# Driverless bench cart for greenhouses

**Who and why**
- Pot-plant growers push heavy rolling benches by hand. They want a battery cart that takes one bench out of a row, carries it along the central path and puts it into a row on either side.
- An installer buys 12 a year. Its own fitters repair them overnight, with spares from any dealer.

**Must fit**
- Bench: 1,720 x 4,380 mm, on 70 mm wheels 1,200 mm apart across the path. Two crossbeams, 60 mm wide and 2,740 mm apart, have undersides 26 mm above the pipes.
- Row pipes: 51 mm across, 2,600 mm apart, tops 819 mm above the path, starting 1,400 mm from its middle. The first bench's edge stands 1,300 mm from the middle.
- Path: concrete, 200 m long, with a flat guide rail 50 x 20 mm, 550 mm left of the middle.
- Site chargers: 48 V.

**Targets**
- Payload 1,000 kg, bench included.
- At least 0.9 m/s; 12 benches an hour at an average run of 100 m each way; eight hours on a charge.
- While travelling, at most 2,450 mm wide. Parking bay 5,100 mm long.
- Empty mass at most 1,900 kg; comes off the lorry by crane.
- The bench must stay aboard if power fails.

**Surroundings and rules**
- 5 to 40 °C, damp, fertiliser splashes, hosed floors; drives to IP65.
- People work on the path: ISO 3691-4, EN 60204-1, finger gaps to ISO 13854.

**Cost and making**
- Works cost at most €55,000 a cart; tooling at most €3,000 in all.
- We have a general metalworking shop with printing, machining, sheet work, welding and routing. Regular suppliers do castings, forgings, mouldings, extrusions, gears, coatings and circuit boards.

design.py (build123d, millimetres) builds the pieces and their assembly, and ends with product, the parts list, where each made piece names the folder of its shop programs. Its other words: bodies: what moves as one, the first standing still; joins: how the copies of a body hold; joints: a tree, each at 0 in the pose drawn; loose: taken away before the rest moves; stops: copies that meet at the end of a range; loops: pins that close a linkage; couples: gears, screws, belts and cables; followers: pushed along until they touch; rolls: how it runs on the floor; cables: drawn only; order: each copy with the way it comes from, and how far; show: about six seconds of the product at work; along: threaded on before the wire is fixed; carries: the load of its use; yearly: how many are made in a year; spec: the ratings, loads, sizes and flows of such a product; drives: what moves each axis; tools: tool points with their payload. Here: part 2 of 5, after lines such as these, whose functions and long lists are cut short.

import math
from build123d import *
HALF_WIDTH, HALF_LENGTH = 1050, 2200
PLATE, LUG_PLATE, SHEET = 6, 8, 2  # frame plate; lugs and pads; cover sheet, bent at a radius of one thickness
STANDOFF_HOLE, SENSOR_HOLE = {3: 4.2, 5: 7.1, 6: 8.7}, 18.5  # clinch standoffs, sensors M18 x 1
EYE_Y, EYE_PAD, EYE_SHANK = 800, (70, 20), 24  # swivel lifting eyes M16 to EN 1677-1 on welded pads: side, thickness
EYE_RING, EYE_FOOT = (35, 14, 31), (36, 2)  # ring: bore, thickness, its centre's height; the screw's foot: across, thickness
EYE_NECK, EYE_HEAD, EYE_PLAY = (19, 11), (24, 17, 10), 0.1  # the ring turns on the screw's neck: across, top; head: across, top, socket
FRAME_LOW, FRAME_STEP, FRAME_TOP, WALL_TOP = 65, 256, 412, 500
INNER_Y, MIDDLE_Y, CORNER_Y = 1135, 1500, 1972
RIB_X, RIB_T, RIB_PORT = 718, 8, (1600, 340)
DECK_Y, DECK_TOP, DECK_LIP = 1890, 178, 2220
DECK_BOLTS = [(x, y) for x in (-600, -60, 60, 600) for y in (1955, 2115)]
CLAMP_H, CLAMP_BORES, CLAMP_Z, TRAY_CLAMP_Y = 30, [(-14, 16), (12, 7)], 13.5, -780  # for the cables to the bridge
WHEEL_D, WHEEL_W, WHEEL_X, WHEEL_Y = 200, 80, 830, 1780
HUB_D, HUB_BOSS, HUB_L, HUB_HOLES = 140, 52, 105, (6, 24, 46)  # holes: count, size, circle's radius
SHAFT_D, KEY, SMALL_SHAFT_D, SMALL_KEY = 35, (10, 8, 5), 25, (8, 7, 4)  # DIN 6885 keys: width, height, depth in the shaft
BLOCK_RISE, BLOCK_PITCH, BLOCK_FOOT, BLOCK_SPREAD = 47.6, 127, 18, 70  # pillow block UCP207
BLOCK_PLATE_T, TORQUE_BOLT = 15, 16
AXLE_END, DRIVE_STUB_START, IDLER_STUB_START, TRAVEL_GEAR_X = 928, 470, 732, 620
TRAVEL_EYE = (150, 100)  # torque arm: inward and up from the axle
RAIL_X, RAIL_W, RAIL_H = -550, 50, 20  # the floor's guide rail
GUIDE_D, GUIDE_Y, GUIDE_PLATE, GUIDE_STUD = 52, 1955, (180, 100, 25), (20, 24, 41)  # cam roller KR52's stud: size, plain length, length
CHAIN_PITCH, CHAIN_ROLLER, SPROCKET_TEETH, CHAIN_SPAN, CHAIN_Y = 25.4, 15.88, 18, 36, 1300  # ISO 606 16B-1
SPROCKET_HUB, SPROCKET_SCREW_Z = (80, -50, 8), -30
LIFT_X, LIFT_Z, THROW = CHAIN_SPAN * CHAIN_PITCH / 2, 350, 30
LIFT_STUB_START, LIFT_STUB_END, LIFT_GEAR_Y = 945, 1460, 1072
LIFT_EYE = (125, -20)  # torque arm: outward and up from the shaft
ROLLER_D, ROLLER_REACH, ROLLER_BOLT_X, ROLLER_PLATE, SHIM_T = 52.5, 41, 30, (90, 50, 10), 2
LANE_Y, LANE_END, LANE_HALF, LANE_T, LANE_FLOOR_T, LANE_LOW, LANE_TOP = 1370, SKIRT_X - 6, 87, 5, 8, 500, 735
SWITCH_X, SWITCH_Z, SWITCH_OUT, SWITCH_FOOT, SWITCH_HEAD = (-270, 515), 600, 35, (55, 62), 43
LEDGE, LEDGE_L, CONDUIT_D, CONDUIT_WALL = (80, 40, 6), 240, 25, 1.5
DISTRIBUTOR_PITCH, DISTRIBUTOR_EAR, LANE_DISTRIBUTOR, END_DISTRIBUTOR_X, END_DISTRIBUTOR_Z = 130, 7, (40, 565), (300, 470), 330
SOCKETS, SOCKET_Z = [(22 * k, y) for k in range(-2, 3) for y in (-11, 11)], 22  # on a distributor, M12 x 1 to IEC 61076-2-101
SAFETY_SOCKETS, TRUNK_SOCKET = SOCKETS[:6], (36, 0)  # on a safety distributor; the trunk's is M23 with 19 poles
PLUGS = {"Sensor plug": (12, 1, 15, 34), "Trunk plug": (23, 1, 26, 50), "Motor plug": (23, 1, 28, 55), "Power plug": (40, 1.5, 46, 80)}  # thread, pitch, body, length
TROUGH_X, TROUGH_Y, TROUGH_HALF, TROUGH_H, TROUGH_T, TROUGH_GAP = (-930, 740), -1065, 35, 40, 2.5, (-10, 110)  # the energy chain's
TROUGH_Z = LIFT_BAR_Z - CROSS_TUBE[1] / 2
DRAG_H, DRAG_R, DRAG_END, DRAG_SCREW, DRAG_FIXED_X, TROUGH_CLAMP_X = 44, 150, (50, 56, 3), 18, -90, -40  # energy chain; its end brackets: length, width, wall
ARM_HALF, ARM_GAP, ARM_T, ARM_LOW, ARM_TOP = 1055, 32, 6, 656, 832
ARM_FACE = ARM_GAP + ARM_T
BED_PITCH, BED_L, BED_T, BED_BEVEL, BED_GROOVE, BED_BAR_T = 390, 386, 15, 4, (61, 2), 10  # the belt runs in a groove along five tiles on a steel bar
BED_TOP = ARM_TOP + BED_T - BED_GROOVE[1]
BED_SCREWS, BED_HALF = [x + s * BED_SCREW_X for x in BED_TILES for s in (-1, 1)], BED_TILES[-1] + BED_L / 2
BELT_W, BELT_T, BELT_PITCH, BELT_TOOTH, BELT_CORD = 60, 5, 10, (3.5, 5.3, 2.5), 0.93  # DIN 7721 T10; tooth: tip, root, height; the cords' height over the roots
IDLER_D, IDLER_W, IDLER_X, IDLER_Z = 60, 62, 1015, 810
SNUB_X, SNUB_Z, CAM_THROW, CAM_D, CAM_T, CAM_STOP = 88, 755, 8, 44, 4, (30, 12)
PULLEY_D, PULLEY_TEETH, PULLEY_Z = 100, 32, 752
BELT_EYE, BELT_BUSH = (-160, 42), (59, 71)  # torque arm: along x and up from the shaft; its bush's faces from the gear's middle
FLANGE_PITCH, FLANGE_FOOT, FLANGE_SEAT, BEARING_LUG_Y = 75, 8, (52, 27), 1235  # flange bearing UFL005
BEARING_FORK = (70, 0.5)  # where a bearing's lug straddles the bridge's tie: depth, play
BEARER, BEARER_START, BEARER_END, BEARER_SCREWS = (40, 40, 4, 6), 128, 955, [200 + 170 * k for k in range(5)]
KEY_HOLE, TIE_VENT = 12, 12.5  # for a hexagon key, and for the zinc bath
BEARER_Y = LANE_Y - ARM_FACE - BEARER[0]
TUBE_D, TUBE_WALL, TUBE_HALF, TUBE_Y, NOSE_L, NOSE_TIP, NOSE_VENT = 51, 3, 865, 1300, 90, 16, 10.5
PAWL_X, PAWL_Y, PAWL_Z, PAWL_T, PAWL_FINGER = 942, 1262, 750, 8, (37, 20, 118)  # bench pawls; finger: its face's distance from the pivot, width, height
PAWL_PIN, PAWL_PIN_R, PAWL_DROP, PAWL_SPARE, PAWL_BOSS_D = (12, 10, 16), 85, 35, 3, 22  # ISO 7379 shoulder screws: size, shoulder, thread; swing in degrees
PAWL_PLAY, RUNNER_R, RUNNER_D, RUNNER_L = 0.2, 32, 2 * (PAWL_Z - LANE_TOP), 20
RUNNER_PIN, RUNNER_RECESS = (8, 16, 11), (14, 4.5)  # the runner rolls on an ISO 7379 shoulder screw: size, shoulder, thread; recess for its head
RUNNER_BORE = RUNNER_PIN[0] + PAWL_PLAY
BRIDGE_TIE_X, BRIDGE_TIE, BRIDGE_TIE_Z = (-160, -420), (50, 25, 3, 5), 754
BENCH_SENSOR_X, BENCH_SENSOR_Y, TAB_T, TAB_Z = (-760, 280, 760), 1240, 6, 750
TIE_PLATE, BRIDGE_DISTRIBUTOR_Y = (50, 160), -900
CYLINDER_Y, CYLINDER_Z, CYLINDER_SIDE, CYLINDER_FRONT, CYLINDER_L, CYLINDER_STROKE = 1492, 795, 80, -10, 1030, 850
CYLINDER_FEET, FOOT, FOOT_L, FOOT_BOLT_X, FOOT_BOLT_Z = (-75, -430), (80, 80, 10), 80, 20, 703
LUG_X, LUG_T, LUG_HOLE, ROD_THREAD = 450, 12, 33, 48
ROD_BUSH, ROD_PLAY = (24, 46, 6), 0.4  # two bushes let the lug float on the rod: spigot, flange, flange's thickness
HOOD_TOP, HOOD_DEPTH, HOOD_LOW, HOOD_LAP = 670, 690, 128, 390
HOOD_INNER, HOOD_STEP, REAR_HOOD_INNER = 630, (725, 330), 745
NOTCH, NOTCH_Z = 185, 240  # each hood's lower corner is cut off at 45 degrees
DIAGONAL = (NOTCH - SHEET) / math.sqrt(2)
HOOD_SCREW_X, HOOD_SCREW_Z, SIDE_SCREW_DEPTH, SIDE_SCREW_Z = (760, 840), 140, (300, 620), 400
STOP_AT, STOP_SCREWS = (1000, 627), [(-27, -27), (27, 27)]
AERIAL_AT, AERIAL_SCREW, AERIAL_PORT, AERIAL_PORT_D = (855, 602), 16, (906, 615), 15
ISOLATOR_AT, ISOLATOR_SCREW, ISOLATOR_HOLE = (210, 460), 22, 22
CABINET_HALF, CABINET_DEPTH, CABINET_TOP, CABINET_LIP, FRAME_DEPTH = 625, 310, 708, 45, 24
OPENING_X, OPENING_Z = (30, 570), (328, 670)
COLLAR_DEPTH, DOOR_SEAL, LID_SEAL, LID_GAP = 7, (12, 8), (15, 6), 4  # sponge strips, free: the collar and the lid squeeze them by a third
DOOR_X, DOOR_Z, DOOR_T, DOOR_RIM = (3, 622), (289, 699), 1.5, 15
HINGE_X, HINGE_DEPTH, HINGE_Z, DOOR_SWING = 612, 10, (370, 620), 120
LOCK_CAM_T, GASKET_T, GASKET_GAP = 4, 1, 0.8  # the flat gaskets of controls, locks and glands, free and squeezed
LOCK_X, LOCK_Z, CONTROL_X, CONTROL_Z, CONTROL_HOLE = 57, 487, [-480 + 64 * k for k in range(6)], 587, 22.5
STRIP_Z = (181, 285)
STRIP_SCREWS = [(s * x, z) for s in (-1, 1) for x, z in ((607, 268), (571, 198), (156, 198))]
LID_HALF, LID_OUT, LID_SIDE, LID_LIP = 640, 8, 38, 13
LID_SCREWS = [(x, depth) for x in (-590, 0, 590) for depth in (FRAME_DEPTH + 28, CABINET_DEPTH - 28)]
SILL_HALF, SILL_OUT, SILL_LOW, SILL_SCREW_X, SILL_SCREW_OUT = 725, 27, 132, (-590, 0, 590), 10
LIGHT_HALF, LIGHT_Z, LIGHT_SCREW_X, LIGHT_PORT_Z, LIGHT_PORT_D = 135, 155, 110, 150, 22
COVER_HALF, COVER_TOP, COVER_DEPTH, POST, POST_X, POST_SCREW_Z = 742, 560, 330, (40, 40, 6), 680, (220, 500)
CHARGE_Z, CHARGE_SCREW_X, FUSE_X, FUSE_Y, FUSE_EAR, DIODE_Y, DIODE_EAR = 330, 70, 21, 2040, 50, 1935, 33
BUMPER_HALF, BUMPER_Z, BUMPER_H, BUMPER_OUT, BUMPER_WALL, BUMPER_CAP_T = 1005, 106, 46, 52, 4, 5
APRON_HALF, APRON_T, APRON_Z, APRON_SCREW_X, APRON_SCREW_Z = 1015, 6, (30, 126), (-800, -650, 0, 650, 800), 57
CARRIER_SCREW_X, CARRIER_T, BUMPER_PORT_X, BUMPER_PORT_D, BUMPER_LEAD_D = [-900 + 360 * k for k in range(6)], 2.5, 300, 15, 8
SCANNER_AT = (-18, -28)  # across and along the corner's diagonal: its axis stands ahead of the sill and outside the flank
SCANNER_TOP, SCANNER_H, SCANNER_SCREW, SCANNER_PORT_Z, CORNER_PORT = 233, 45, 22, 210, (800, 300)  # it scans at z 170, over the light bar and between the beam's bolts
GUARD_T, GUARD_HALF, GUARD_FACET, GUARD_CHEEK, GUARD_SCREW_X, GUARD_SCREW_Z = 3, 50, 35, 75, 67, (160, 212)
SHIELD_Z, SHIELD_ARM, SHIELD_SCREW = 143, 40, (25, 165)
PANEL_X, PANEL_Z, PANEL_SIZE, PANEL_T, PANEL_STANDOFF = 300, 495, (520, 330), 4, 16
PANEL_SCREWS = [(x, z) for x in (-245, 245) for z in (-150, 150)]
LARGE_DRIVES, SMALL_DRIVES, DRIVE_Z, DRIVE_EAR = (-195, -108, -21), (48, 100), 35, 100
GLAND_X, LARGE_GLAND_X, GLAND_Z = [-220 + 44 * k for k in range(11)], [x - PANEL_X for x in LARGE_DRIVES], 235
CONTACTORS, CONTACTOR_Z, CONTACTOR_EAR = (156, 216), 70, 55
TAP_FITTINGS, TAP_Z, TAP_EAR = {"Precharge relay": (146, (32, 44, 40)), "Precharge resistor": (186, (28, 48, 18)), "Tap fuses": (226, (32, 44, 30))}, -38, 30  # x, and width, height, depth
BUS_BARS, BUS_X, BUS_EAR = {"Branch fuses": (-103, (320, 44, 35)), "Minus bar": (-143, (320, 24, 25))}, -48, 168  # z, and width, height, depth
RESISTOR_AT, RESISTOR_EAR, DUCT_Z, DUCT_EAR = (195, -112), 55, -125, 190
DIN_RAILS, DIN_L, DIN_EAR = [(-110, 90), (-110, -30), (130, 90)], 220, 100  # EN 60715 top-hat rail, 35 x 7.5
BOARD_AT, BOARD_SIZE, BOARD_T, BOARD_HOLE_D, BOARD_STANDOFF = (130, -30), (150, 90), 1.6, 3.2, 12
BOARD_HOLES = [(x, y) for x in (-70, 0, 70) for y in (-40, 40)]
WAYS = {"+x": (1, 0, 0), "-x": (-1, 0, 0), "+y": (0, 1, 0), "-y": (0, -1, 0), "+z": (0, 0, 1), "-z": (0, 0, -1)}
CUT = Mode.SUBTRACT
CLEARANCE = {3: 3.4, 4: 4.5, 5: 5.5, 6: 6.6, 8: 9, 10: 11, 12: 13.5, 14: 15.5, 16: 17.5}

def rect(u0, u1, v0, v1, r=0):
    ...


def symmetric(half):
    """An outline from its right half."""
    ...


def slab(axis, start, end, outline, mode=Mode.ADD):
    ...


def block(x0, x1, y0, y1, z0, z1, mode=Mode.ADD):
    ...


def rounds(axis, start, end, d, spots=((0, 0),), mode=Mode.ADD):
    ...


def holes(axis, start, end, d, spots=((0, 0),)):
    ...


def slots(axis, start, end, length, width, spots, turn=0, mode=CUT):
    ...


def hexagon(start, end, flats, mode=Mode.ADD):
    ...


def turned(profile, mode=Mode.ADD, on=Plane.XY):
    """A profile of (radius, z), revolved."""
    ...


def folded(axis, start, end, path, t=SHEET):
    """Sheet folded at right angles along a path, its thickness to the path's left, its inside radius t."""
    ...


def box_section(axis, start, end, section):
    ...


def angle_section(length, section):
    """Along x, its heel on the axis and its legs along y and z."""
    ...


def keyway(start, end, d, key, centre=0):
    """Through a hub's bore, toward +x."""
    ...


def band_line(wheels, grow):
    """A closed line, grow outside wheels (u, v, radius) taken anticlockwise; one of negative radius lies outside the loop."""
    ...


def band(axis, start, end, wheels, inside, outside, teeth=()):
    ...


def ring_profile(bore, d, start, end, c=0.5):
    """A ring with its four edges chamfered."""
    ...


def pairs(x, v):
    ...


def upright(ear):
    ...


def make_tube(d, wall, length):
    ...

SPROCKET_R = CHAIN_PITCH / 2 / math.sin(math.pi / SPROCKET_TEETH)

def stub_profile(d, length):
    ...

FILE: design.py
def make_cam_stop():
    w, h = CAM_STOP
    with BuildPart() as stop:
        slab("z", 0, ARM_T, rect(-w / 2, w / 2, -h / 2, h / 2, 2))
    return stop.part


def make_flange_seat(outline):
    with BuildPart() as seat:
        slab("y", 0, LUG_PLATE, outline)
        holes("y", 0, LUG_PLATE, SMALL_SHAFT_D + 11)
        holes("y", 0, LUG_PLATE, 8, pairs(FLANGE_PITCH / 2, 0))
    return seat.part


def make_bearing_pad():
    x, z = FLANGE_SEAT
    return make_flange_seat(rect(-x, x, -z, z, 8))


def make_bearing_lug():
    """Its fork is welded to three sides of the tie, and carries the belt's pull and the torque arm's reaction into it."""
    (x, z), (depth, play), (w, h, _, _), middle = FLANGE_SEAT, BEARING_FORK, BRIDGE_TIE, BRIDGE_TIE_Z - PULLEY_Z
    root, tip = BRIDGE_TIE_X[0] + w / 2, BRIDGE_TIE_X[0] - w / 2
    prong = [(root, (h + play) / 2, 4.5), (tip, (h + play) / 2, 2), (tip, depth / 2, 8), (root, depth / 2, 0)]
    lower, upper = ([(u, middle + s * v, r) for u, v, r in prong] for s in (-1, 1))
    return make_flange_seat([*lower, (x, -z, 8), (x, z, 8), *upper[::-1]])


def make_rod_lug():
    root = LANE_Y + ARM_FACE - CYLINDER_Y
    with BuildPart() as lug:
        slab("x", 0, LUG_T, [(root, -35), (32, -32, 20), (32, 32, 20), (root, 35)])
        holes("x", 0, LUG_T, LUG_HOLE)
    return lug.part


def rod_bush_profile():
    (spigot, flange, t), bore, face = ROD_BUSH, 16.2 / 2, (LUG_T + ROD_PLAY) / 2
    return [(bore, 0), (spigot / 2 - 0.5, 0), (spigot / 2, 0.5), (spigot / 2, face), (flange / 2, face), (flange / 2, face + t - 1), (flange / 2 - 1, face + t), (bore + 0.5, face + t), (bore, face + t - 0.5)]


def make_rod_bush():
    with BuildPart() as bush:
        turned(rod_bush_profile())
    return bush.part


def make_bearer():
    """Its screws pass the wall at +y; the key goes in through the wall at -y."""
    half, spots = BEARER[0] / 2, [(x, 0) for x in BEARER_SCREWS]
    with BuildPart() as bearer:
        box_section("x", BEARER_START, BEARER_END, BEARER)
        holes("y", 0, half, CLEARANCE[6], spots)
        holes("y", -half, 0, KEY_HOLE, spots)
    return bearer.part


def make_pawl():
    """Its runner rolls on the lane's wall and holds the finger up in the bench's way; past the wall's end the pawl drops by its weight.
    A bench that strikes the finger turns it upward, until the slot's end meets its pin."""
    (face, width, top), rim = PAWL_FINGER, 22
    tail, shoulder = -PAWL_PIN_R - rim, top - 36
    with BuildPart() as pawl:
        slab("y", -PAWL_T / 2, PAWL_T / 2, [(rim, -rim, 15), (rim, rim, 30), (width - face, top, 4), (-face, top, 3), (-face, shoulder, 5), (-2 * face, shoulder, 15), (tail, 35, 40), (tail, -rim, 15)])
        holes("y", -PAWL_T / 2, PAWL_T / 2, PAWL_PIN[0] + PAWL_PLAY)
        holes("y", -PAWL_T / 2, PAWL_T / 2, 6, [(-RUNNER_R, 0)])
        with BuildSketch(Plane.XZ):
            with BuildLine(mode=Mode.PRIVATE):
                arc = CenterArc((0, 0), PAWL_PIN_R, 180 - PAWL_DROP, PAWL_DROP + PAWL_SPARE)
            SlotArc(arc, PAWL_PIN[0] + 1.5)
        extrude(amount=PAWL_T / 2, both=True, mode=CUT)
    return pawl.part


PAWL_BOSS_L = BEARER_Y - PAWL_Y - PAWL_PIN[1] / 2


def make_pawl_boss():
    return make_ring(10, PAWL_BOSS_D, 0, PAWL_BOSS_L)


def make_pawl_runner():
    recess, depth = RUNNER_RECESS
    with BuildPart() as runner:
        turned(stub_profile(RUNNER_D, RUNNER_L))
        holes("z", 0, RUNNER_L, RUNNER_BORE)
        holes("z", RUNNER_L - depth, RUNNER_L, recess)
    return runner.part


def make_carrying_tube():
    return make_tube(TUBE_D, TUBE_WALL, 2 * TUBE_HALF)


def nose_profile():
    spigot = TUBE_D / 2 - TUBE_WALL - 0.2
    return [(0, -20), (spigot - 1, -20), (spigot, -19), (spigot, 0), (TUBE_D / 2, 0), (TUBE_D / 2, 15), (NOSE_TIP / 2, NOSE_L), (0, NOSE_L)]


def make_tube_nose():
    with BuildPart() as nose:
        turned(nose_profile())
        holes("z", -20, NOSE_L, NOSE_VENT)  # vent for the zinc bath
    return nose.part


def make_bridge_tie():
    with BuildPart() as tie:
        box_section("y", -BEARER_Y, BEARER_Y, BRIDGE_TIE)
        holes("z", -BRIDGE_TIE[1] / 2, 0, TIE_VENT, [(0, s * (BEARER_Y - 40)) for s in (-1, 1)])
    return tie.part


TIE_TOP = BRIDGE_TIE_Z + BRIDGE_TIE[1] / 2
DRAG_PAD_T = TROUGH_Z + TROUGH_T + 2 * DRAG_R - TIE_TOP


def make_torque_lug():
    root, half = TIE_TOP - PULLEY_Z - BELT_EYE[1], 20
    with BuildPart() as lug:
        slab("y", 0, LUG_PLATE, symmetric([(half, root), (half, half, 12)]))
        holes("y", 0, LUG_PLATE, 10)
    return lug.part


def make_drag_pad():
    """It takes the energy chain's moving end."""
    with BuildPart() as pad:
        slab("z", 0, DRAG_PAD_T, rect(-20, 20, -TROUGH_HALF, TROUGH_HALF, 5))
        holes("z", 0, DRAG_PAD_T, 5, upright(DRAG_SCREW))
    return pad.part


def make_tie_plate():
    """It takes a distributor."""
    w, l = TIE_PLATE
    with BuildPart() as plate:
        slab("z", 0, LUG_PLATE, [(w / 2, -l / 2), (w / 2, l / 2), (-w / 2, l / 2, 10), (-w / 2, -l / 2, 10)])
        holes("z", 0, LUG_PLATE, 5, [(0, s * DISTRIBUTOR_PITCH / 2) for s in (-1, 1)])
    return plate.part


def make_sensor_tab():
    with BuildPart() as tab:
        slab("z", 0, TAB_T, symmetric([(20, BENCH_SENSOR_Y - BEARER_Y), (20, 22, 10)]))
        holes("z", 0, TAB_T, SENSOR_HOLE)
    return tab.part


# Covers: x across, y the depth from the end face

def make_hood(side, inner):
    outer = HALF_WIDTH - SHEET
    with BuildPart() as hood:
        folded("x", inner, outer, [(HOOD_DEPTH, FRAME_TOP + 2), (HOOD_DEPTH, HOOD_TOP), (0, HOOD_TOP), (0, HOOD_LOW)])
        block(HALF_WIDTH - NOTCH, outer, 0, SHEET, HOOD_LOW, NOTCH_Z, CUT)
        holes("y", 0, SHEET, CLEARANCE[6], [(x, HOOD_SCREW_Z) for x in HOOD_SCREW_X])
        holes("y", 0, SHEET, CLEARANCE[4], [(STOP_AT[0] + x, STOP_AT[1] + side * z) for x, z in STOP_SCREWS])
        holes("y", 0, SHEET, 15, [STOP_AT])
        if inner == HOOD_INNER:
            block(inner, HOOD_STEP[0], HOOD_STEP[1], HOOD_DEPTH, FRAME_TOP, HOOD_TOP, CUT)
            if side > 0:
                holes("y", 0, SHEET, CLEARANCE[4], [(AERIAL_AT[0], AERIAL_AT[1] + s * AERIAL_SCREW) for s in (-1, 1)])
                holes("y", 0, SHEET, AERIAL_PORT_D, [AERIAL_PORT])
    with BuildPart() as handed:
        add(hood.part if side > 0 else mirror(hood.part, Plane.YZ, mode=Mode.PRIVATE))
    return handed.part


def make_right_front_hood():
    return make_hood(1, HOOD_INNER)


def make_left_front_hood():
    return make_hood(-1, HOOD_INNER)


def make_left_rear_hood():
    return make_hood(1, REAR_HOOD_INNER)


def make_right_rear_hood():
    return make_hood(-1, REAR_HOOD_INNER)


def make_side_panel(with_isolator=False):
    step = HALF_LENGTH - CORNER_Y - PLATE - 2
    with BuildPart() as panel:
        slab("x", 0, SHEET, [(0, NOTCH_Z), (NOTCH, NOTCH_Z), (NOTCH, HOOD_LOW), (step, HOOD_LOW, 4), (step, HOOD_LAP, 4), (HOOD_DEPTH, HOOD_LAP, 4), (HOOD_DEPTH, HOOD_TOP, 2 * SHEET), (0, HOOD_TOP, 2 * SHEET)])
        holes("x", 0, SHEET, CLEARANCE[6], [(depth, SIDE_SCREW_Z) for depth in SIDE_SCREW_DEPTH])
        if with_isolator:
            holes("x", 0, SHEET, ISOLATOR_HOLE, [ISOLATOR_AT])
    return panel.part


def make_isolator_panel():
    return make_side_panel(with_isolator=True)


LINER_H = HOOD_TOP - SHEET - FRAME_TOP - 2


def make_stepped_liner():
    x, y = HOOD_STEP
    with BuildPart() as liner:
        folded("z", -LINER_H / 2, LINER_H / 2, [(x, HOOD_DEPTH - 2 * SHEET), (x, y), (HOOD_INNER, y), (HOOD_INNER, 2 * SHEET)])
    return liner.part


def make_flat_liner():
    with BuildPart() as liner:
        slab("x", 0, SHEET, rect(SHEET, HOOD_DEPTH - SHEET, -LINER_H / 2, LINER_H / 2, SHEET))
    return liner.part


GUARD_SCREWS, SHIELD_SCREWS = [spot for z in GUARD_SCREW_Z for spot in pairs(GUARD_SCREW_X, z)], pairs(*SHIELD_SCREW)


def make_notch_liner(with_scanner=False):
    """The notch's roof and its diagonal wall. The hood's inside corner is at the origin, and y runs inward along the diagonal."""
    t = PLATE if with_scanner else SHEET
    roof = DIAGONAL - t
    with BuildPart() as liner:
        slab("z", NOTCH_Z, NOTCH_Z + t, symmetric([(5, 5), (roof, roof)]))
        folded("x", t - roof, roof - t, [(roof - t, NOTCH_Z), (DIAGONAL, NOTCH_Z), (DIAGONAL, HOOD_LOW)], t)
        block(-DIAGONAL, DIAGONAL, DIAGONAL, DIAGONAL + t, HOOD_LOW, NOTCH_Z - t)
        if with_scanner:
            holes("y", DIAGONAL, DIAGONAL + t, 6, [(SCANNER_AT[0] + x, z) for x, z in GUARD_SCREWS + SHIELD_SCREWS])
            holes("y", DIAGONAL, DIAGONAL + t, LIGHT_PORT_D, [(SCANNER_AT[0], SCANNER_PORT_Z)])
    return liner.part


def make_scanner_liner():
    return make_notch_liner(with_scanner=True)


CABINET_BOLTS = [(x, HALF_LENGTH - y) for x, y in DECK_BOLTS if abs(x) > PANEL_X]
PANEL_POSTS = [(s * PANEL_X + x, PANEL_Z + z) for s in (-1, 1) for x, z in PANEL_SCREWS]


def make_cabinet_shell():
    half, back = CABINET_HALF - SHEET, (CABINET_DEPTH - SHEET, CABINET_DEPTH)
    with BuildPart() as shell:
        folded("x", -half, half, [(FRAME_DEPTH + SHEET, DECK_TOP), (CABINET_DEPTH, DECK_TOP), (CABINET_DEPTH, CABINET_TOP), (CABINET_DEPTH - CABINET_LIP, CABINET_TOP)])
        holes("z", DECK_TOP, DECK_TOP + SHEET, CLEARANCE[6], CABINET_BOLTS)
        holes("z", CABINET_TOP - SHEET, CABINET_TOP, STANDOFF_HOLE[5], [spot for spot in LID_SCREWS if spot[1] > CABINET_DEPTH / 2])
        holes("y", *back, STANDOFF_HOLE[6], PANEL_POSTS)
        holes("y", *back, 20.5, [(x, GLAND_Z) for x in GLAND_X])  # glands M20
        holes("y", *back, 32.5, [(x, GLAND_Z) for x in LARGE_GLAND_X])  # glands M32
    return shell.part


def make_cabinet_side():
    with BuildPart() as side:
        slab("x", 0, SHEET, [(FRAME_DEPTH, DECK_TOP), *rect(FRAME_DEPTH, CABINET_DEPTH, DECK_TOP, CABINET_TOP, 2 * SHEET)[1:]])
    return side.part


def make_cabinet_front():
    half, face = CABINET_HALF - SHEET, (FRAME_DEPTH, FRAME_DEPTH + SHEET)
    with BuildPart() as front:
        folded("x", -half, half, [(FRAME_DEPTH + CABINET_LIP, CABINET_TOP), (FRAME_DEPTH, CABINET_TOP), (FRAME_DEPTH, DECK_TOP)])
        for s in (-1, 1):
            slab("y", *face, rect(s * OPENING_X[0], s * OPENING_X[1], *OPENING_Z, 10), CUT)
        holes("y", *face, STANDOFF_HOLE[5], STRIP_SCREWS)
        holes("z", CABINET_TOP - SHEET, CABINET_TOP, STANDOFF_HOLE[5], [spot for spot in LID_SCREWS if spot[1] < CABINET_DEPTH / 2])
    return front.part


OPENING_HALF = ((OPENING_X[1] - OPENING_X[0]) / 2, (OPENING_Z[1] - OPENING_Z[0]) / 2)


def make_seal_collar():
    """Two of them stand round a door's opening, and their edge presses into its seal."""
    w, h = OPENING_HALF
    with BuildPart() as collar:
        folded("y", COLLAR_DEPTH, FRAME_DEPTH, [(0, h), (w, h), (w, -h), (0, -h)])
    return collar.part


def make_door(side):
    (x0, x1), (z0, z1), bend = sorted(side * x for x in DOOR_X), DOOR_Z, 2 * DOOR_T
    with BuildPart() as door:
        folded("z", z0 + bend, z1 - bend, [(x0, DOOR_RIM), (x0, 0), (x1, 0), (x1, DOOR_RIM)], DOOR_T)
        folded("x", x0 + bend, x1 - bend, [(DOOR_RIM, z1), (0, z1), (0, z0), (DOOR_RIM, z0)], DOOR_T)
        holes("y", 0, DOOR_T, CONTROL_HOLE, [(side * LOCK_X, LOCK_Z), *[(x, CONTROL_Z) for x in CONTROL_X if side < 0]])
    return door.part


def make_left_door():
    return make_door(-1)


def make_right_door():
    return make_door(1)


def make_dark_strip():
    with BuildPart() as strip:
        folded("x", -CABINET_HALF, CABINET_HALF, [(FRAME_DEPTH - 1, STRIP_Z[1]), (0, STRIP_Z[1]), (0, STRIP_Z[0])])
        holes("y", 0, SHEET, CLEARANCE[5], STRIP_SCREWS)
    return strip.part


LID_TOP = CABINET_TOP + LID_GAP + SHEET


def make_lid():
    top, bend = LID_TOP, 2 * SHEET
    with BuildPart() as lid:
        folded("y", bend - LID_OUT, CABINET_DEPTH + 2, [(LID_HALF, top - LID_SIDE), (LID_HALF, top), (-LID_HALF, top), (-LID_HALF, top - LID_SIDE)])
        folded("x", bend + 1 - LID_HALF, LID_HALF - bend - 1, [(CABINET_DEPTH, top), (-LID_OUT, top), (-LID_OUT, top - LID_LIP)])
        holes("z", top - SHEET, top, CLEARANCE[5], LID_SCREWS)
    return lid.part


def make_sill():
    top = DECK_TOP + SHEET
    with BuildPart() as sill:
        folded("x", -SILL_HALF, SILL_HALF, [(-0.5, top), (-SILL_OUT, top), (-SILL_OUT, SILL_LOW)])
        holes("z", DECK_TOP, top, CLEARANCE[5], [(x, -SILL_SCREW_OUT) for x in SILL_SCREW_X])
        holes("y", -SILL_OUT, SHEET - SILL_OUT, CLEARANCE[4], pairs(LIGHT_SCREW_X, LIGHT_Z))
        holes("y", -SILL_OUT, SHEET - SILL_OUT, 10, [(0, LIGHT_Z)])
    return sill.part


def make_battery_cover():
    with BuildPart() as cover:
        folded("x", -COVER_HALF, COVER_HALF, [(COVER_DEPTH, FRAME_TOP + 5), (COVER_DEPTH, COVER_TOP), (0, COVER_TOP), (0, STRIP_Z[0])])
        holes("y", 0, SHEET, CLEARANCE[6], [spot for z in POST_SCREW_Z for spot in pairs(POST_X, z)] + pairs(CHARGE_SCREW_X, CHARGE_Z))
        holes("y", 0, SHEET, 30, pairs(30, CHARGE_Z))
    return cover.part


POST_L = COVER_TOP - DECK_TOP - 22


def make_cover_post():
    with BuildPart() as post:
        angle_section(POST_L, POST)
        holes("z", 0, POST[2], 6, [(z - DECK_TOP - POST_L / 2, POST[0] / 2 + 2) for z in POST_SCREW_Z])
    return post.part


def make_apron():
    face = (SHEET - APRON_T, SHEET)
    with BuildPart() as apron:
        slab("y", *face, symmetric([(APRON_HALF, APRON_Z[0], 20), (APRON_HALF, APRON_Z[1], 4)]))
        slots("y", *face, RAIL_W + 30, 30, pairs(RAIL_X, APRON_Z[0]))
        holes("y", *face, CLEARANCE[6], [(x, APRON_SCREW_Z) for x in APRON_SCREW_X])
        holes("y", *face, 5, [(x, BUMPER_Z) for x in CARRIER_SCREW_X])
        holes("y", *face, BUMPER_PORT_D, [(-BUMPER_PORT_X, BUMPER_Z)])
    return apron.part


# The bumper's profiles lie along x and stand out along +z from the apron.
CARRIER = symmetric([(18, 0), (18, 12), (10, 12), (10, 10), (15.5, 10), (15.5, CARRIER_T)])
BUMPER_NOSE = 12 + BUMPER_OUT - BUMPER_H / 2


def make_bumper_carrier():
    with BuildPart() as carrier:
        slab("x", -BUMPER_HALF, BUMPER_HALF, CARRIER)
        holes("z", 0, CARRIER_T, CLEARANCE[5], [(x, 0) for x in CARRIER_SCREW_X])
        holes("z", 0, CARRIER_T, BUMPER_PORT_D, [(-BUMPER_PORT_X, 0)])
    return carrier.part


def bumper_body(start, end, inset=0, mode=Mode.ADD):
    half = BUMPER_H / 2 - inset
    block(start, end, -half, half, 12 + inset, BUMPER_NOSE, mode)
    rounds("x", start, end, 2 * half, [(0, BUMPER_NOSE)], mode)


def make_bumper():
    with BuildPart() as bumper:
        bumper_body(-BUMPER_HALF, BUMPER_HALF)
        bumper_body(-BUMPER_HALF, BUMPER_HALF, BUMPER_WALL, CUT)
        slab("x", -BUMPER_HALF, BUMPER_HALF, symmetric([(3, 22 + BUMPER_WALL), (3, BUMPER_NOSE + 11), (12, BUMPER_NOSE + 17), (6, BUMPER_NOSE + 20)]))  # this rib presses the contact strip after 2 mm
        slab("x", -BUMPER_HALF, BUMPER_HALF, symmetric([(15.3, 6), (15.3, 10), (9.8, 10), (9.8, 12)]))
        holes("z", 0, 12 + BUMPER_WALL, BUMPER_LEAD_D, [(-BUMPER_PORT_X, 0)])
    return bumper.part


def make_bumper_cap():
    with BuildPart() as cap:
        bumper_body(0, BUMPER_CAP_T)
        block(0, BUMPER_CAP_T, -18, 18, 1, 12)  # stops against the carrier's end
    return cap.part


GUARD_BACK = DIAGONAL - SCANNER_AT[1]
SCANNER_SCREWS = [(x, y) for x in (-SCANNER_SCREW, SCANNER_SCREW) for y in (-SCANNER_SCREW, SCANNER_SCREW)]


def make_scanner_guard():
    """A cap with a nose of three facets. Its cheeks come down only behind the scanner's 270 degrees."""
    half, top, low, bend, facet = GUARD_HALF, SCANNER_TOP + GUARD_T, SCANNER_TOP - SCANNER_H, 2 * GUARD_T, GUARD_FACET / 2
    flat, back, tab = half - bend, GUARD_BACK - bend, GUARD_SCREW_X + 13
    corner, foot = flat * math.tan(math.pi / 8), SHIELD_Z + GUARD_T + 1
    with BuildPart() as nose:
        folded("x", -facet, facet, [(bend - flat, top), (-half, top), (-half, low)], GUARD_T)
    with BuildPart() as guard:
        slab("z", SCANNER_TOP, top, symmetric([(corner, -flat), (flat, -corner), (flat, -facet)]))
        folded("y", -facet, back - GUARD_T, [(half, foot), (half, top), (-half, top), (-half, foot)], GUARD_T)
        slab("x", -half, half, [(-half, foot), (GUARD_CHEEK, foot), (GUARD_CHEEK, low, 20), (-half, low)], CUT)
        for s in (-1, 1):
            folded("z", foot, top - bend - GUARD_T, [(s * half, GUARD_CHEEK), (s * half, GUARD_BACK - GUARD_T), (s * tab, GUARD_BACK - GUARD_T)][::s], GUARD_T)
        with Locations(*[Rot(0, 0, turn) for turn in (-45, 0, 45)]):
            add(nose.part)
        holes("z", SCANNER_TOP, top, CLEARANCE[5], SCANNER_SCREWS)
        holes("y", GUARD_BACK - GUARD_T, GUARD_BACK, CLEARANCE[6], GUARD_SCREWS)
    return guard.part


def make_scanner_shield():
    with BuildPart() as shield:
        folded("x", -SHIELD_ARM, SHIELD_ARM, [(0, SHIELD_Z), (GUARD_BACK, SHIELD_Z), (GUARD_BACK, SHIELD_SCREW[1] + 13)], GUARD_T)
        rounds("z", SHIELD_Z, SHIELD_Z + GUARD_T, 2 * GUARD_HALF)
        holes("y", GUARD_BACK - GUARD_T, GUARD_BACK, CLEARANCE[6], SHIELD_SCREWS)
    return shield.part


# Mounting plates: the fittings stand on the face at y = 0, toward -y

POWER_SCREWS = [
    *[(x, DRIVE_Z + s * DRIVE_EAR) for x in LARGE_DRIVES + SMALL_DRIVES for s in (-1, 1)],
    *[(x, CONTACTOR_Z + s * CONTACTOR_EAR) for x in CONTACTORS for s in (-1, 1)],
    *[(RESISTOR_AT[0] + s * RESISTOR_EAR, RESISTOR_AT[1]) for s in (-1, 1)],
    *[(x, TAP_Z + s * TAP_EAR) for x, _ in TAP_FITTINGS.values() for s in (-1, 1)],
    *[(BUS_X + s * BUS_EAR, z) for z, _ in BUS_BARS.values() for s in (-1, 1)],
]
DUCT_SCREWS = pairs(DUCT_EAR, DUCT_Z)
DIN_SCREWS = [(x + s * DIN_EAR, z) for x, z in DIN_RAILS for s in (-1, 1)]
BOARD_POSTS = [(BOARD_AT[0] + x, BOARD_AT[1] + y) for x, y in BOARD_HOLES]


def make_mounting_plate(tapped, posts):
    w, h = PANEL_SIZE
    with BuildPart() as plate:
        slab("y", 0, PANEL_T, rect(-w / 2, w / 2, -h / 2, h / 2, 5))
        holes("y", 0, PANEL_T, CLEARANCE[6], PANEL_SCREWS)
        holes("y", 0, PANEL_T, 4, tapped)
        if posts:
            holes("y", 0, PANEL_T, STANDOFF_HOLE[3], posts)
    return plate.part


def make_power_plate():
    return make_mounting_plate(POWER_SCREWS, [])


def make_control_plate():
    return make_mounting_plate(DIN_SCREWS + DUCT_SCREWS, BOARD_POSTS)


def make_driver_board():
    w, h = BOARD_SIZE
    with BuildPart() as board:
        block(-w / 2, w / 2, -h / 2, h / 2, 0, BOARD_T)
        holes("z", 0, BOARD_T, BOARD_HOLE_D, BOARD_HOLES)
    return board.part


# Standard parts. Through bolts have lock nuts, the pillow blocks' bolts are serrated, and all other screws go in with thread locker.

HEX_HEAD = {6: (10, 4), 8: (13, 5.3), 10: (16, 6.4), 12: (18, 7.5), 16: (24, 10)}  # across flats, height
BUTTON_HEAD = {4: (7.6, 2.2, 2.5), 5: (9.5, 2.75, 3), 6: (10.5, 3.3, 4), 8: (14, 4.4, 5)}  # across, height, socket
CAP_HEAD = {3: (5.5, 3, 2.5), 4: (7, 4, 3), 5: (8.5, 5, 4), 6: (10, 6, 5), 8: (13, 8, 6)}
SHOULDER_HEAD = {8: (13, 5.5, 4, 6), 12: (18, 9, 6, 10)}  # across, height, socket; the thread's size
WASHER_T, LARGE_WASHER_T = 2.5, 3


def shank(d, length):
    return [(d / 2, 0), (d / 2, 0.5 - length), (d / 2 - 0.5, -length), (0, -length)]


def make_bolt(d, length):
    flats, height = HEX_HEAD[d]
    with BuildPart() as bolt:
        hexagon(0, height, flats)
        turned([(0, 0), *shank(d, length)])
    return bolt.part

def make_flange_bolt(d, length):
    with BuildPart() as bolt:
        hexagon(0, 12.8, 18)
        turned([(0, 4), (10, 4), (15, 2.1), (15, 0), *shank(d, length)])
    return bolt.part


def make_button_screw(d, length):
    head, height, socket = BUTTON_HEAD[d]
    with BuildPart() as screw:
        turned([(0, height), (0.25 * head, height), (0.42 * head, 0.55 * height), (head / 2, 0.15 * height), (head / 2, 0), *shank(d, length)])
        hexagon(0.4 * height, height, socket, CUT)
    return screw.part


def make_cap_screw(d, length):
    head, height, socket = CAP_HEAD[d]
    with BuildPart() as screw:
        turned([(0, height), (head / 2, height), (head / 2, 0), *shank(d, length)])
        hexagon(0.45 * height, height, socket, CUT)
    return screw.part


def make_countersunk_screw(d, length):
    with BuildPart() as screw:
        turned([(0, 0), (1.12 * d, 0), (d / 2, -0.62 * d), *shank(d, length)[1:]])
        hexagon(-0.4 * d, 0, 0.6 * d, CUT)
    return screw.part


def make_set_screw(d, length):
    with BuildPart() as screw:
        turned([(0, 0), *shank(d, length)])
        hexagon(-0.39 * d, 0, d / 2, CUT)
    return screw.part


def make_shoulder_screw(d, shoulder, length):
    head, height, socket, size = SHOULDER_HEAD[d]
    top = shoulder + height
    with BuildPart() as screw:
        turned([(0, top), (head / 2, top), (head / 2, shoulder), (d / 2, shoulder), (d / 2, 0), *shank(size, length)])
        hexagon(top - size / 2, top, socket, CUT)
    return screw.part


def make_lifting_eye():
    """It turns all round on its tightened screw, and so swings into the plane of the sling's leg."""
    (bore, t, centre), (foot, low), (neck, high) = EYE_RING, EYE_FOOT, EYE_NECK
    with BuildPart() as eye:
        rounds("z", low, high, foot)
        with Locations(Plane.XZ * Pos(0, centre)):
            Torus((bore + t) / 2, t / 2)
        holes("z", -t, low + EYE_PLAY, 2 * foot)
        holes("z", low, high, neck + EYE_PLAY)
        holes("z", high - EYE_PLAY, centre, EYE_HEAD[0] + 1)
    return eye.part


def make_eye_screw():
    """Its foot is drawn tight on the pad; the ring is captive between foot and head."""
    (foot, low), (neck, high), (head, top, socket) = EYE_FOOT, EYE_NECK, EYE_HEAD
    with BuildPart() as screw:
        turned([(0, top), (head / 2, top), (head / 2, high), (neck / 2, high), (neck / 2, low), (foot / 2, low), (foot / 2, 0), *shank(16, EYE_SHANK)])
        hexagon(high, top, socket, CUT)
    return screw.part


def make_nut(d, flats, height):
    with BuildPart() as nut:
        hexagon(0, height, flats)
        holes("z", 0, height, d)
    return nut.part


def make_lock_nut(d, flats, height, top):
    with BuildPart() as nut:
        hexagon(0, height, flats)
        turned([(0, height), (0.47 * flats, height), (0.4 * flats, top), (0, top)])
        holes("z", 0, top, d)
    return nut.part


def make_ring(bore, d, start, end):
    with BuildPart() as ring:
        rounds("z", start, end, d)
        holes("z", start, end, bore)
    return ring.part


def make_key(key, length):
    with BuildPart() as bar:
        slots("x", 0, key[1], length, key[0], [(0, 0)], 90, Mode.ADD)
    return bar.part


def make_race(bore, d, width, c):
    with BuildPart() as ring:
        turned(ring_profile(bore, d, 0, width, c))
    return ring.part


def make_grommet(hole, wall, bore):
    a, b, c = bore / 2, hole / 2, hole / 2 + 1 + hole / 25
    with BuildPart() as grommet:
        turned([(a, -3), (c - 1, -3), (c, 0), (b, 0), (b, wall), (c, wall), (c - 1, wall + 3), (a, wall + 3)])
    return grommet.part


def make_tube_plug(section):
    w, h, wall, r = section
    with BuildPart() as plug:
        slab("z", 0, 4, rect(-w / 2, w / 2, -h / 2, h / 2, r))
        slab("z", -14, 0, rect(wall - w / 2, w / 2 - wall, wall - h / 2, h / 2 - wall, r - wall))
        slab("z", -14, 0, rect(wall + 2 - w / 2, w / 2 - wall - 2, wall + 2 - h / 2, h / 2 - wall - 2), CUT)
    return plug.part


def make_cable_clamp():
    with BuildPart() as clamp:
        slab("z", 0, CLAMP_H, rect(-25, 25, -15, 15, 3))
        holes("z", 0, CLAMP_H, CLEARANCE[6])
        for x, d in CLAMP_BORES:
            holes("y", -15, 15, d, [(x, CLAMP_Z)])
    return clamp.part


def make_drag_end():
    length, width, wall = DRAG_END
    with BuildPart() as bracket:
        slab("x", -length / 2, length / 2, symmetric([(width / 2, 0), (width / 2, DRAG_H), (width / 2 - wall, DRAG_H), (width / 2 - wall, wall)]))
        holes("z", 0, wall, CLEARANCE[5], upright(DRAG_SCREW))
    return bracket.part


def make_gland(d, bore):
    r = d / 2
    with BuildPart() as gland:
        hexagon(0, 5, d + 4)
        turned([(0, -14), (r, -14), (r, 8), (r + 2, 8), (r + 2, 22), (r - 1, 27), (0, 27)])
        holes("z", -14, 27, bore)
    return gland.part


# Bearings and rollers

def make_pillow_block():
    base = -BLOCK_RISE
    with BuildPart() as housing:
        slab("x", base, base + BLOCK_FOOT, rect(-83.5, 83.5, -24, 24, 12))
        rounds("z", -15, 15, 93)
        block(base, 0, -44, 44, -13, 13)
        holes("z", -24, 24, 48.4)
        slots("x", base, base + BLOCK_FOOT, 20, 17, pairs(BLOCK_PITCH / 2, 0))  # they align the shaft
    return housing.part


def make_insert_ring(bore, d, start, end, screw_z):
    """A housed bearing's inner ring, with its set screw's hole toward +x."""
    with BuildPart() as ring:
        turned(ring_profile(bore, d, start, end))
        holes("x", 0, d / 2, 6, [(0, screw_z)])
    return ring.part


def make_flange_bearing():
    with BuildPart() as housing:
        slab("z", 0, FLANGE_FOOT, [(-34, 0, 26), (0, -60, 10), (34, 0, 26), (0, 60, 10)])
        rounds("z", 0, 16, 58)
        holes("z", 0, 16, 36.4)
        holes("z", 0, 16, 10, [(0, -FLANGE_PITCH / 2), (0, FLANGE_PITCH / 2)])
    return housing.part


def make_roller_stud():
    w, h, t = ROLLER_PLATE
    with BuildPart() as stud:
        slab("z", 0, t, rect(-w / 2, w / 2, -h / 2, h / 2, 5))
        turned([(0, t), (19, t), (19, 18.8), (15, 18.8), (15, 37.2), (17, 37.2), (17, 38.5), (10, 38.5), (10, ROLLER_REACH - 0.3), (0, ROLLER_REACH - 0.3)])
        holes("z", 0, t, 10, pairs(ROLLER_BOLT_X, 0))
    return stud.part


def make_guide_stud():
    d, plain, length = GUIDE_STUD
    with BuildPart() as stud:
        turned([(0, length), (d / 2, length), (d / 2, plain), (d / 2 - 0.02, plain), (d / 2 - 0.02, 0), (18, 0), (18, -0.8), (13, -0.8), (13, -24.2), (18, -24.2), (18, -25), (0, -25)])
        hexagon(-25, -18, 10, CUT)
    return stud.part


BAND_D = HUB_D + 12


def make_tyre():
    with BuildPart() as tyre:
        turned([(BAND_D / 2, -WHEEL_W / 2), (WHEEL_D / 2 - 8, -WHEEL_W / 2), (WHEEL_D / 2, 4 - WHEEL_W / 2), (WHEEL_D / 2, WHEEL_W / 2 - 4), (WHEEL_D / 2 - 8, WHEEL_W / 2), (BAND_D / 2, WHEEL_W / 2)])
    return tyre.part


# Chain and belts

def make_sprocket():
    hub, start, end = SPROCKET_HUB
    with BuildPart() as sprocket:
        with BuildSketch():
            Circle(157 / 2)
            with PolarLocations(SPROCKET_R, SPROCKET_TEETH):
                Circle(8, mode=CUT)
                Polygon((-2.7, -7.5), (9, -11.8), (9, 11.8), (-2.7, 7.5), align=None, mode=CUT)
        extrude(amount=end, both=True)
        rounds("z", start, 0, hub)
        holes("z", start, end, SHAFT_D)
        keyway(start, end, SHAFT_D, KEY)
        holes("x", -hub / 2, 0, 8, [(0, SPROCKET_SCREW_Z)])
    return sprocket.part


def make_chain():
    turns = [math.radians(360 * k / SPROCKET_TEETH) for k in range(SPROCKET_TEETH // 2)]
    half = [(LIFT_X + SPROCKET_R * math.sin(a), SPROCKET_R * math.cos(a)) for a in turns] + [(LIFT_X - CHAIN_PITCH * k, -SPROCKET_R) for k in range(CHAIN_SPAN)]
    with BuildPart() as chain:
        for start, end in ((-12.7, -8.5), (8.5, 12.7)):  # the link plates, as two bands
            band("y", start, end, [(LIFT_X, 0, SPROCKET_R), (-LIFT_X, 0, SPROCKET_R)], -10.5, 10.5)
        rounds("y", -8.5, 8.5, CHAIN_ROLLER, [(s * x, s * z) for s in (-1, 1) for x, z in half])
    return chain.part


def make_drive_pulley():
    with BuildPart() as pulley:
        with BuildSketch():
            Circle(PULLEY_D / 2)
            Circle(SMALL_SHAFT_D / 2, mode=CUT)
            with PolarLocations(PULLEY_D / 2, PULLEY_TEETH):
                Polygon((-2.6, -2.1), (0, -3.3), (0, 3.3), (-2.6, 2.1), align=None, mode=CUT)
        extrude(amount=IDLER_W / 2, both=True)
        keyway(-IDLER_W / 2, IDLER_W / 2, SMALL_SHAFT_D, SMALL_KEY)
        holes("x", -PULLEY_D / 2, 0, 10)
    return pulley.part


def make_belt():
    (tip, root, height), r, back = BELT_TOOTH, IDLER_D / 2, -IDLER_D / 2 - BELT_T
    bed_ends = [(s * (BED_HALF - BED_BEVEL + BED_GROOVE[1]), BED_TOP - 10, 10) for s in (1, -1)]
    wheels = [(IDLER_X, IDLER_Z, r), *bed_ends, (-IDLER_X, IDLER_Z, r), (-SNUB_X, SNUB_Z, back), (0, PULLEY_Z, PULLEY_D / 2 - height), (SNUB_X, SNUB_Z, back)]
    cords = band_line(wheels, height + BELT_CORD)
    count, teeth = round(cords.length / BELT_PITCH), []
    first = cords.param_at_point((0, PULLEY_Z - PULLEY_D / 2 - BELT_CORD))
    outline = symmetric([(root / 2, 0), (root / 2, BELT_CORD - 0.2), (tip / 2, BELT_CORD + height)])
    for k in range(count):
        u = (first + k / count) % 1
        point, along = cords.position_at(u), cords.tangent_at(u)
        teeth.append([point + along * a + along.rotate(Axis.Z, 90) * b for a, b in outline])
    with BuildPart() as belt:
        band("y", -BELT_W / 2, BELT_W / 2, wheels, height, BELT_T, teeth)
    return belt.part


# Drives. A gearmotor's hollow shaft lies along z, and +x is up.

MOTOR_SOCKETS = {  # its plug, its foot, and the way it points
    "Travel gearmotor": ("Power plug", (315, -90, -42), "-z"), "Lift motor": ("Power plug", (-45, -290, -53), "-z"),
    "Belt gearmotor": ("Power plug", (-75, -290, -55), "-z"), "Cylinder": ("Motor plug", (235 - CYLINDER_L, 90, 0), "+x"),
}


def motor_socket(motor):
    plug, foot, way = MOTOR_SOCKETS[motor]
    turned([(0, 0), (PLUGS[plug][0] / 2, 0), (PLUGS[plug][0] / 2, 10), (0, 10)], on=Plane(foot, z_dir=WAYS[way]))


def make_hollow_shaft(bore, key, d, start, end):
    with BuildPart() as hollow:
        turned(ring_profile(bore, d, start, end, 1))
        keyway(start, end, bore, key)
        holes("x", -d / 2, 0, 8, [(0, start + 8)])
    return hollow.part


def make_travel_gearmotor():
    eye, boss = (TRAVEL_EYE[1], -TRAVEL_EYE[0]), RIB_X - TRAVEL_GEAR_X
    with BuildPart() as case:
        slab("z", -58, 58, rect(-78, 130, -80, 80, 30))
        rounds("z", -65, 65, 125)
        rounds("x", 130, 142, 150)
        rounds("x", 142, 390, 128)  # stator
        with Locations(Plane.YZ.offset(266)):
            with PolarLocations(68, 16):
                Box(12, 4, 220)
        rounds("x", 390, 455, 142)  # brake
        rounds("x", 455, 490, 70)  # encoder
        slab("y", -112, -60, rect(270, 360, -42, 42, 8))  # terminal box
        motor_socket("Travel gearmotor")
        slab("z", 65, 73, [(-65, 25, 40), (-10, -60), (eye[0] - 5, eye[1] - 40, 18), (eye[0] + 38, eye[1] - 5, 18), (40, 65, 40)])
        rounds("z", 65, boss, 40, [eye])  # torque arm's rubber bush
        holes("z", 65, boss, TORQUE_BOLT + 0.5, [eye])
        holes("z", -65, boss, 55.4)
    return case.part


def make_lift_gearbox():
    back, eye = INNER_Y - LIFT_GEAR_Y, (LIFT_EYE[1], LIFT_EYE[0])
    with BuildPart() as case:
        slab("z", -40, 50, rect(-105, 48, -90, 90, 10))
        for y in (-82, 82):
            block(-100, 43, y - 6, y + 6, -46, -40)
        rounds("z", -47, 55, 90)
        slab("z", 50, back, rect(-90, 40, -40, eye[1] + 22, 10))  # torque arm
        rounds("z", back - 20, back, 36, [eye])
        holes("z", back - 20, back, TORQUE_BOLT + 0.5, [eye])
        holes("z", -47, back, 55.4)
    return case.part


def make_lift_motor():
    with BuildPart() as motor:
        slab("y", -330, -90, rect(-100, 10, -53, 57, 18))
        rounds("y", -390, -330, 100, [(-45, 2)])  # brake and encoder
        motor_socket("Lift motor")
    return motor.part


def make_belt_gearmotor():
    eye, (start, end) = BELT_EYE[::-1], BELT_BUSH
    with BuildPart() as case:
        slab("z", -52, 52, rect(-135, 70, -80, 80, 16))
        rounds("z", -start, start, 110)
        slab("y", -330, -80, rect(-130, -20, -55, 55, 18))  # motor
        rounds("y", -390, -330, 100, [(-75, 0)])  # brake and encoder
        motor_socket("Belt gearmotor")
        slab("z", start, start + 5, [(-55, 55, 35), (-55, -50, 35), (eye[0] - 20, eye[1] + 40, 15), (eye[0] - 20, eye[1] - 20, 15), (eye[0] + 20, eye[1] - 20, 15), (55, 55, 35)])  # torque arm
        rounds("z", start, end, 32, [eye])
        holes("z", start, end, 10.5, [eye])
        holes("z", -start, end, 42.4)
    return case.part


PISTON_L, ROD_L = 30, 985
ROD_X = LUG_X - ROD_PLAY / 2 - ROD_BUSH[2]


def make_cylinder():
    """Along x, its front cap's face at 0; the motor lies beside it, toward +y."""
    half, home = CYLINDER_SIDE / 2, ROD_X - CYLINDER_FRONT - CYLINDER_STROKE / 2 - ROD_L
    with BuildPart() as case:
        slab("x", -CYLINDER_L, 0, rect(2 - half, half - 2, -half, half, 10))
        for start in (-40, -CYLINDER_L):
            slab("x", start, start + 40, rect(-half, half, -half, half, 5))
        rounds("x", 0, 28, 50)
        slab("x", -CYLINDER_L, 45 - CYLINDER_L, rect(0, 130, -half, half, 12))  # belt case
        slab("x", 45 - CYLINDER_L, 235 - CYLINDER_L, rect(55, 125, -35, 35, 10))  # motor, brake and encoder
        motor_socket("Cylinder")
        holes("x", home, home + CYLINDER_STROKE + PISTON_L, 44.2)
        holes("x", home, 28, 25.2)
        for z in (-half, half - 14):
            holes("z", z, z + 14, 8, [(x - CYLINDER_FRONT + s * FOOT_BOLT_X, 0) for x in CYLINDER_FEET for s in (-1, 1)])
    return case.part


def make_cylinder_rod():
    with BuildPart() as rod:
        rounds("x", -ROD_L, 0, 25)
        rounds("x", -ROD_L, PISTON_L - ROD_L, 44)  # ball nut
        rounds("x", 0, ROD_THREAD, 16)
    return rod.part


# Sensors and electrical fittings. One on a panel faces +z.

def make_sensor():
    with BuildPart() as sensor:
        turned([(0, 0), (8.5, 0), (9, -0.5), (9, -65), (6, -65), (6, -78), (0, -78)])
    return sensor.part


def make_switch_box():
    with BuildPart() as box:
        slab("y", 4, 72, rect(-42, 42, 0, 58, 8))
        slab("z", 0, 5, rect(-66, 66, 10, 74, 5))
        slab("y", -56, 4, rect(-16, 16, 15, SWITCH_HEAD, 3))  # the sensor's head looks up at the arm's flags, 5 away
        holes("z", 0, 5, CLEARANCE[6], pairs(*SWITCH_FOOT))
        for s in (-1, 1):
            holes("x", s * 25, s * 42, CONDUIT_D + 0.4, [(SWITCH_OUT, 25)])
    return box.part


def make_distributor(safety=False):
    with BuildPart() as box:
        slab("z", 0, DISTRIBUTOR_EAR, rect(-75, 75, -22, 22, 8))
        slab("z", DISTRIBUTOR_EAR, SOCKET_Z, rect(-56, 56, -22, 22, 3))
        rounds("z", SOCKET_Z, SOCKET_Z + 10, PLUGS["Sensor plug"][0], SAFETY_SOCKETS if safety else SOCKETS)
        if safety:
            rounds("z", SOCKET_Z, SOCKET_Z + 10, PLUGS["Trunk plug"][0], [TRUNK_SOCKET])
        holes("z", 0, DISTRIBUTOR_EAR, CLEARANCE[5], pairs(DISTRIBUTOR_PITCH / 2, 0))
    return box.part


def make_plug(kind):
    """Its coupling nut takes a socket that stands 10 high."""
    thread, _, d, length = PLUGS[kind]
    with BuildPart() as plug:
        turned([(thread / 2, 0), (d / 2, 0), (d / 2, 14), (d / 2 - 1, 15), (d / 2 - 1, length - 8), (d / 2 - 3, length), (0, length), (0, 11), (thread / 2, 11)])
    return plug.part


def make_socket_cap():
    with BuildPart() as cap:
        turned([(6, 0), (7.5, 0), (7.5, 13), (0, 13), (0, 11), (6, 11)])
    return cap.part


def make_scanner():
    with BuildPart() as scanner:
        slab("z", -SCANNER_H, 0, symmetric([(40, -40, 34), (40, 40, 8)]))
        rounds("y", 40, 55, 16, [(0, SCANNER_PORT_Z - SCANNER_TOP)])
        holes("z", -9, 0, 5, SCANNER_SCREWS)
    return scanner.part


def make_scanner_optics():
    with BuildPart() as optics:
        turned([(0, -SCANNER_H), (30, -SCANNER_H), (22, -SCANNER_H - 36), (0, -SCANNER_H - 36)])
    return optics.part


def make_stop_base():
    with BuildPart() as base:
        slab("z", 0, 20, rect(-42, 42, -42, 42, 8))
        holes("z", 0, 9, 4, STOP_SCREWS)
    return base.part


def make_stop_lid():
    with BuildPart() as lid:
        slab("z", 20, 44, rect(-40, 40, -40, 40, 8))
        fillet(lid.edges().group_by(Axis.Z)[-1], 4)
        holes("z", 41, 44, 7, [(x, y) for x in (-30, 30) for y in (-30, 30)])
    return lid.part


def make_stop_button():
    with BuildPart() as button:
        turned([(0, 44), (14, 44), (14, 58), (20, 60), (20, 72), (0, 72)])
        fillet(button.edges().group_by(Axis.Z)[-1], 7)
    return button.part


def control_barrel():
    """A 22 mm panel device's bezel, thread and contact block, to IEC 60947-5-1."""
    turned([(0, 5), (13, 5), (14.5, 3), (14.5, 0), (11, 0), (11, -16), (10, -16), (10, -48), (0, -48)])


def make_push_button():
    with BuildPart() as button:
        control_barrel()
        rounds("z", 5, 9, 21)
    return button.part


def make_lamp():
    with BuildPart() as lamp:
        control_barrel()
        rounds("z", 5, 13, 23)
        fillet(lamp.edges().group_by(Axis.Z)[-1], 5)
    return lamp.part


def make_key_switch():
    with BuildPart() as switch:
        control_barrel()
        slab("z", 0, 2, rect(-16, 16, -18, 32, 3))
        rounds("z", 5, 18, 20)
        slab("x", -1.5, 1.5, rect(-12, 12, 18, 46, 6))  # key
        slab("x", -3, 3, rect(-48, -8, 28, 44, 6))  # fob
    return switch.part


def make_rotary_switch():
    with BuildPart() as switch:
        control_barrel()
        slab("z", 0, 4, rect(-24, 24, -24, 24, 4))
        rounds("z", 4, 12, 32)
        slab("z", 12, 26, rect(-20, 20, -5, 5, 4))
    return switch.part


def make_lock():
    with BuildPart() as lock:
        slab("z", 0, 5, rect(-15, 15, -19, 19, 4))
        rounds("z", -24, 0, 22)
        holes("z", -24, 5, 14.2)
        holes("z", -3, 5, 17)
    return lock.part


LOCK_REACH = GASKET_GAP + FRAME_DEPTH + SHEET


def make_lock_insert():
    with BuildPart() as insert:
        turned([(0, 4), (4, 4), (4, 0), (8.3, 0), (8.3, -3), (7, -3), (7, -LOCK_REACH), (0, -LOCK_REACH)])
        block(-1.5, 1.5, -7, 7, 0, 4)  # double bit
        block(-4, 4, -4, 4, -LOCK_REACH - LOCK_CAM_T, -LOCK_REACH)
        holes("z", -LOCK_REACH - LOCK_CAM_T, -15, 6)
    return insert.part


def make_lock_cam():
    with BuildPart() as cam:
        slab("z", 0, LOCK_CAM_T, [(-11, -10, 8), (42, -10, 3), (42, 10, 3), (-11, 10, 8)])
        slab("z", 0, LOCK_CAM_T, rect(-4.1, 4.1, -4.1, 4.1), CUT)  # the lock's 8 mm square
        for s in (-1, 1):
            slab("x", 14, 42, [(s * 3, 0), (s * 10, 0), (s * 10, 3)], CUT)  # lead-ins, which draw the door onto its seal
    return cam.part


def make_hinge_pin(side):
    with BuildPart() as leaf:
        rounds("z", -30, 0, 12)
        rounds("z", 0, 24, 6)
        block(-side * 22, 0, -2, 2, -30, 0)
        block(-side * 22, -side * 17, 0, FRAME_DEPTH - HINGE_DEPTH, -30, 0)
    return leaf.part


def make_hinge_knuckle(side):
    with BuildPart() as leaf:
        rounds("z", 0, 30, 12)
        block(-side * 16, 0, DOOR_T - HINGE_DEPTH, -4, 0, 30)
        holes("z", 0, 26, 6.1)
    return leaf.part


def make_door_seal():
    with BuildPart() as seal:
        for s, mode in ((1, Mode.ADD), (-1, CUT)):
            w, h = (half + (SHEET + s * DOOR_SEAL[0]) / 2 for half in OPENING_HALF)
            slab("y", DOOR_T, DOOR_T + DOOR_SEAL[1], rect(-w, w, -h, h, 5 + 4 * s), mode)
    return seal.part


def make_lid_seal():
    (width, t), under = LID_SEAL, LID_TOP - SHEET
    with BuildPart() as seal:
        for inset, mode in ((0, Mode.ADD), (width, CUT)):
            x = CABINET_HALF + (width - SHEET) / 2 - inset
            slab("z", under - t, under, rect(-x, x, FRAME_DEPTH + 2 * SHEET + inset, CABINET_DEPTH - 2 * SHEET - inset), mode)
    return seal.part


def make_light_bar():
    with BuildPart() as bar:
        slab("x", -LIGHT_HALF, LIGHT_HALF, [(-10, 0), (10, 0), (10, 16, 7), (-10, 16, 7)])
        holes("z", 0, 9, 4, pairs(LIGHT_SCREW_X, 0))
    return bar.part


def make_aerial():
    with BuildPart() as aerial:
        slab("z", 0, 28, rect(-22, 22, -27, 27, 8))
        rounds("y", 27, 56, 18, [(0, 14)])
        rounds("y", -48, -27, 20, [(0, 14)])
        holes("z", 0, 9, 4, [(0, -AERIAL_SCREW), (0, AERIAL_SCREW)])
    return aerial.part


def make_isolator():
    with BuildPart() as isolator:
        slab("z", -66, -PLATE, rect(-32, 32, -28, 28, 6))
        rounds("z", -PLATE, 4, 20)
        block(-4, 4, -4, 4, -8, 4, CUT)
        rounds("z", -86, -66, 10, upright(16))  # studs
        holes("z", -16, -PLATE, 5, pairs(ISOLATOR_SCREW, 0))
    return isolator.part


def make_isolator_knob():
    """Its square is pushed into the isolator through the hood's side."""
    with BuildPart() as knob:
        block(-4, 4, -4, 4, -7, 4)
        rounds("z", 4, 28, 18)
        slab("z", 28, 52, rect(-12, 12, -14, 14, 8))
        block(0, 36, -6, 6, 28, 40)
    return knob.part


BATTERY_X = (DECK_BOLTS[-1][0] + DECK_BOLTS[-3][0]) / 2
BATTERY_Y = (DECK_BOLTS[0][1] + DECK_BOLTS[1][1]) / 2


def make_battery():
    with BuildPart() as battery:
        slab("z", 0, 250, rect(-250, 250, -130, 130, 12))
        slab("z", 0, 4, rect(-285, 285, -110, 110, 8))
        rounds("z", 250, 268, 22, [(0, -70), (0, 70)])  # poles
        for x in (-170, 170):
            block(x - 10, x + 10, -60, 60, 250, 262)  # handles
        holes("z", 0, 4, CLEARANCE[6], [(x - BATTERY_X, y - BATTERY_Y) for x, y in DECK_BOLTS if x > 0])
    return battery.part
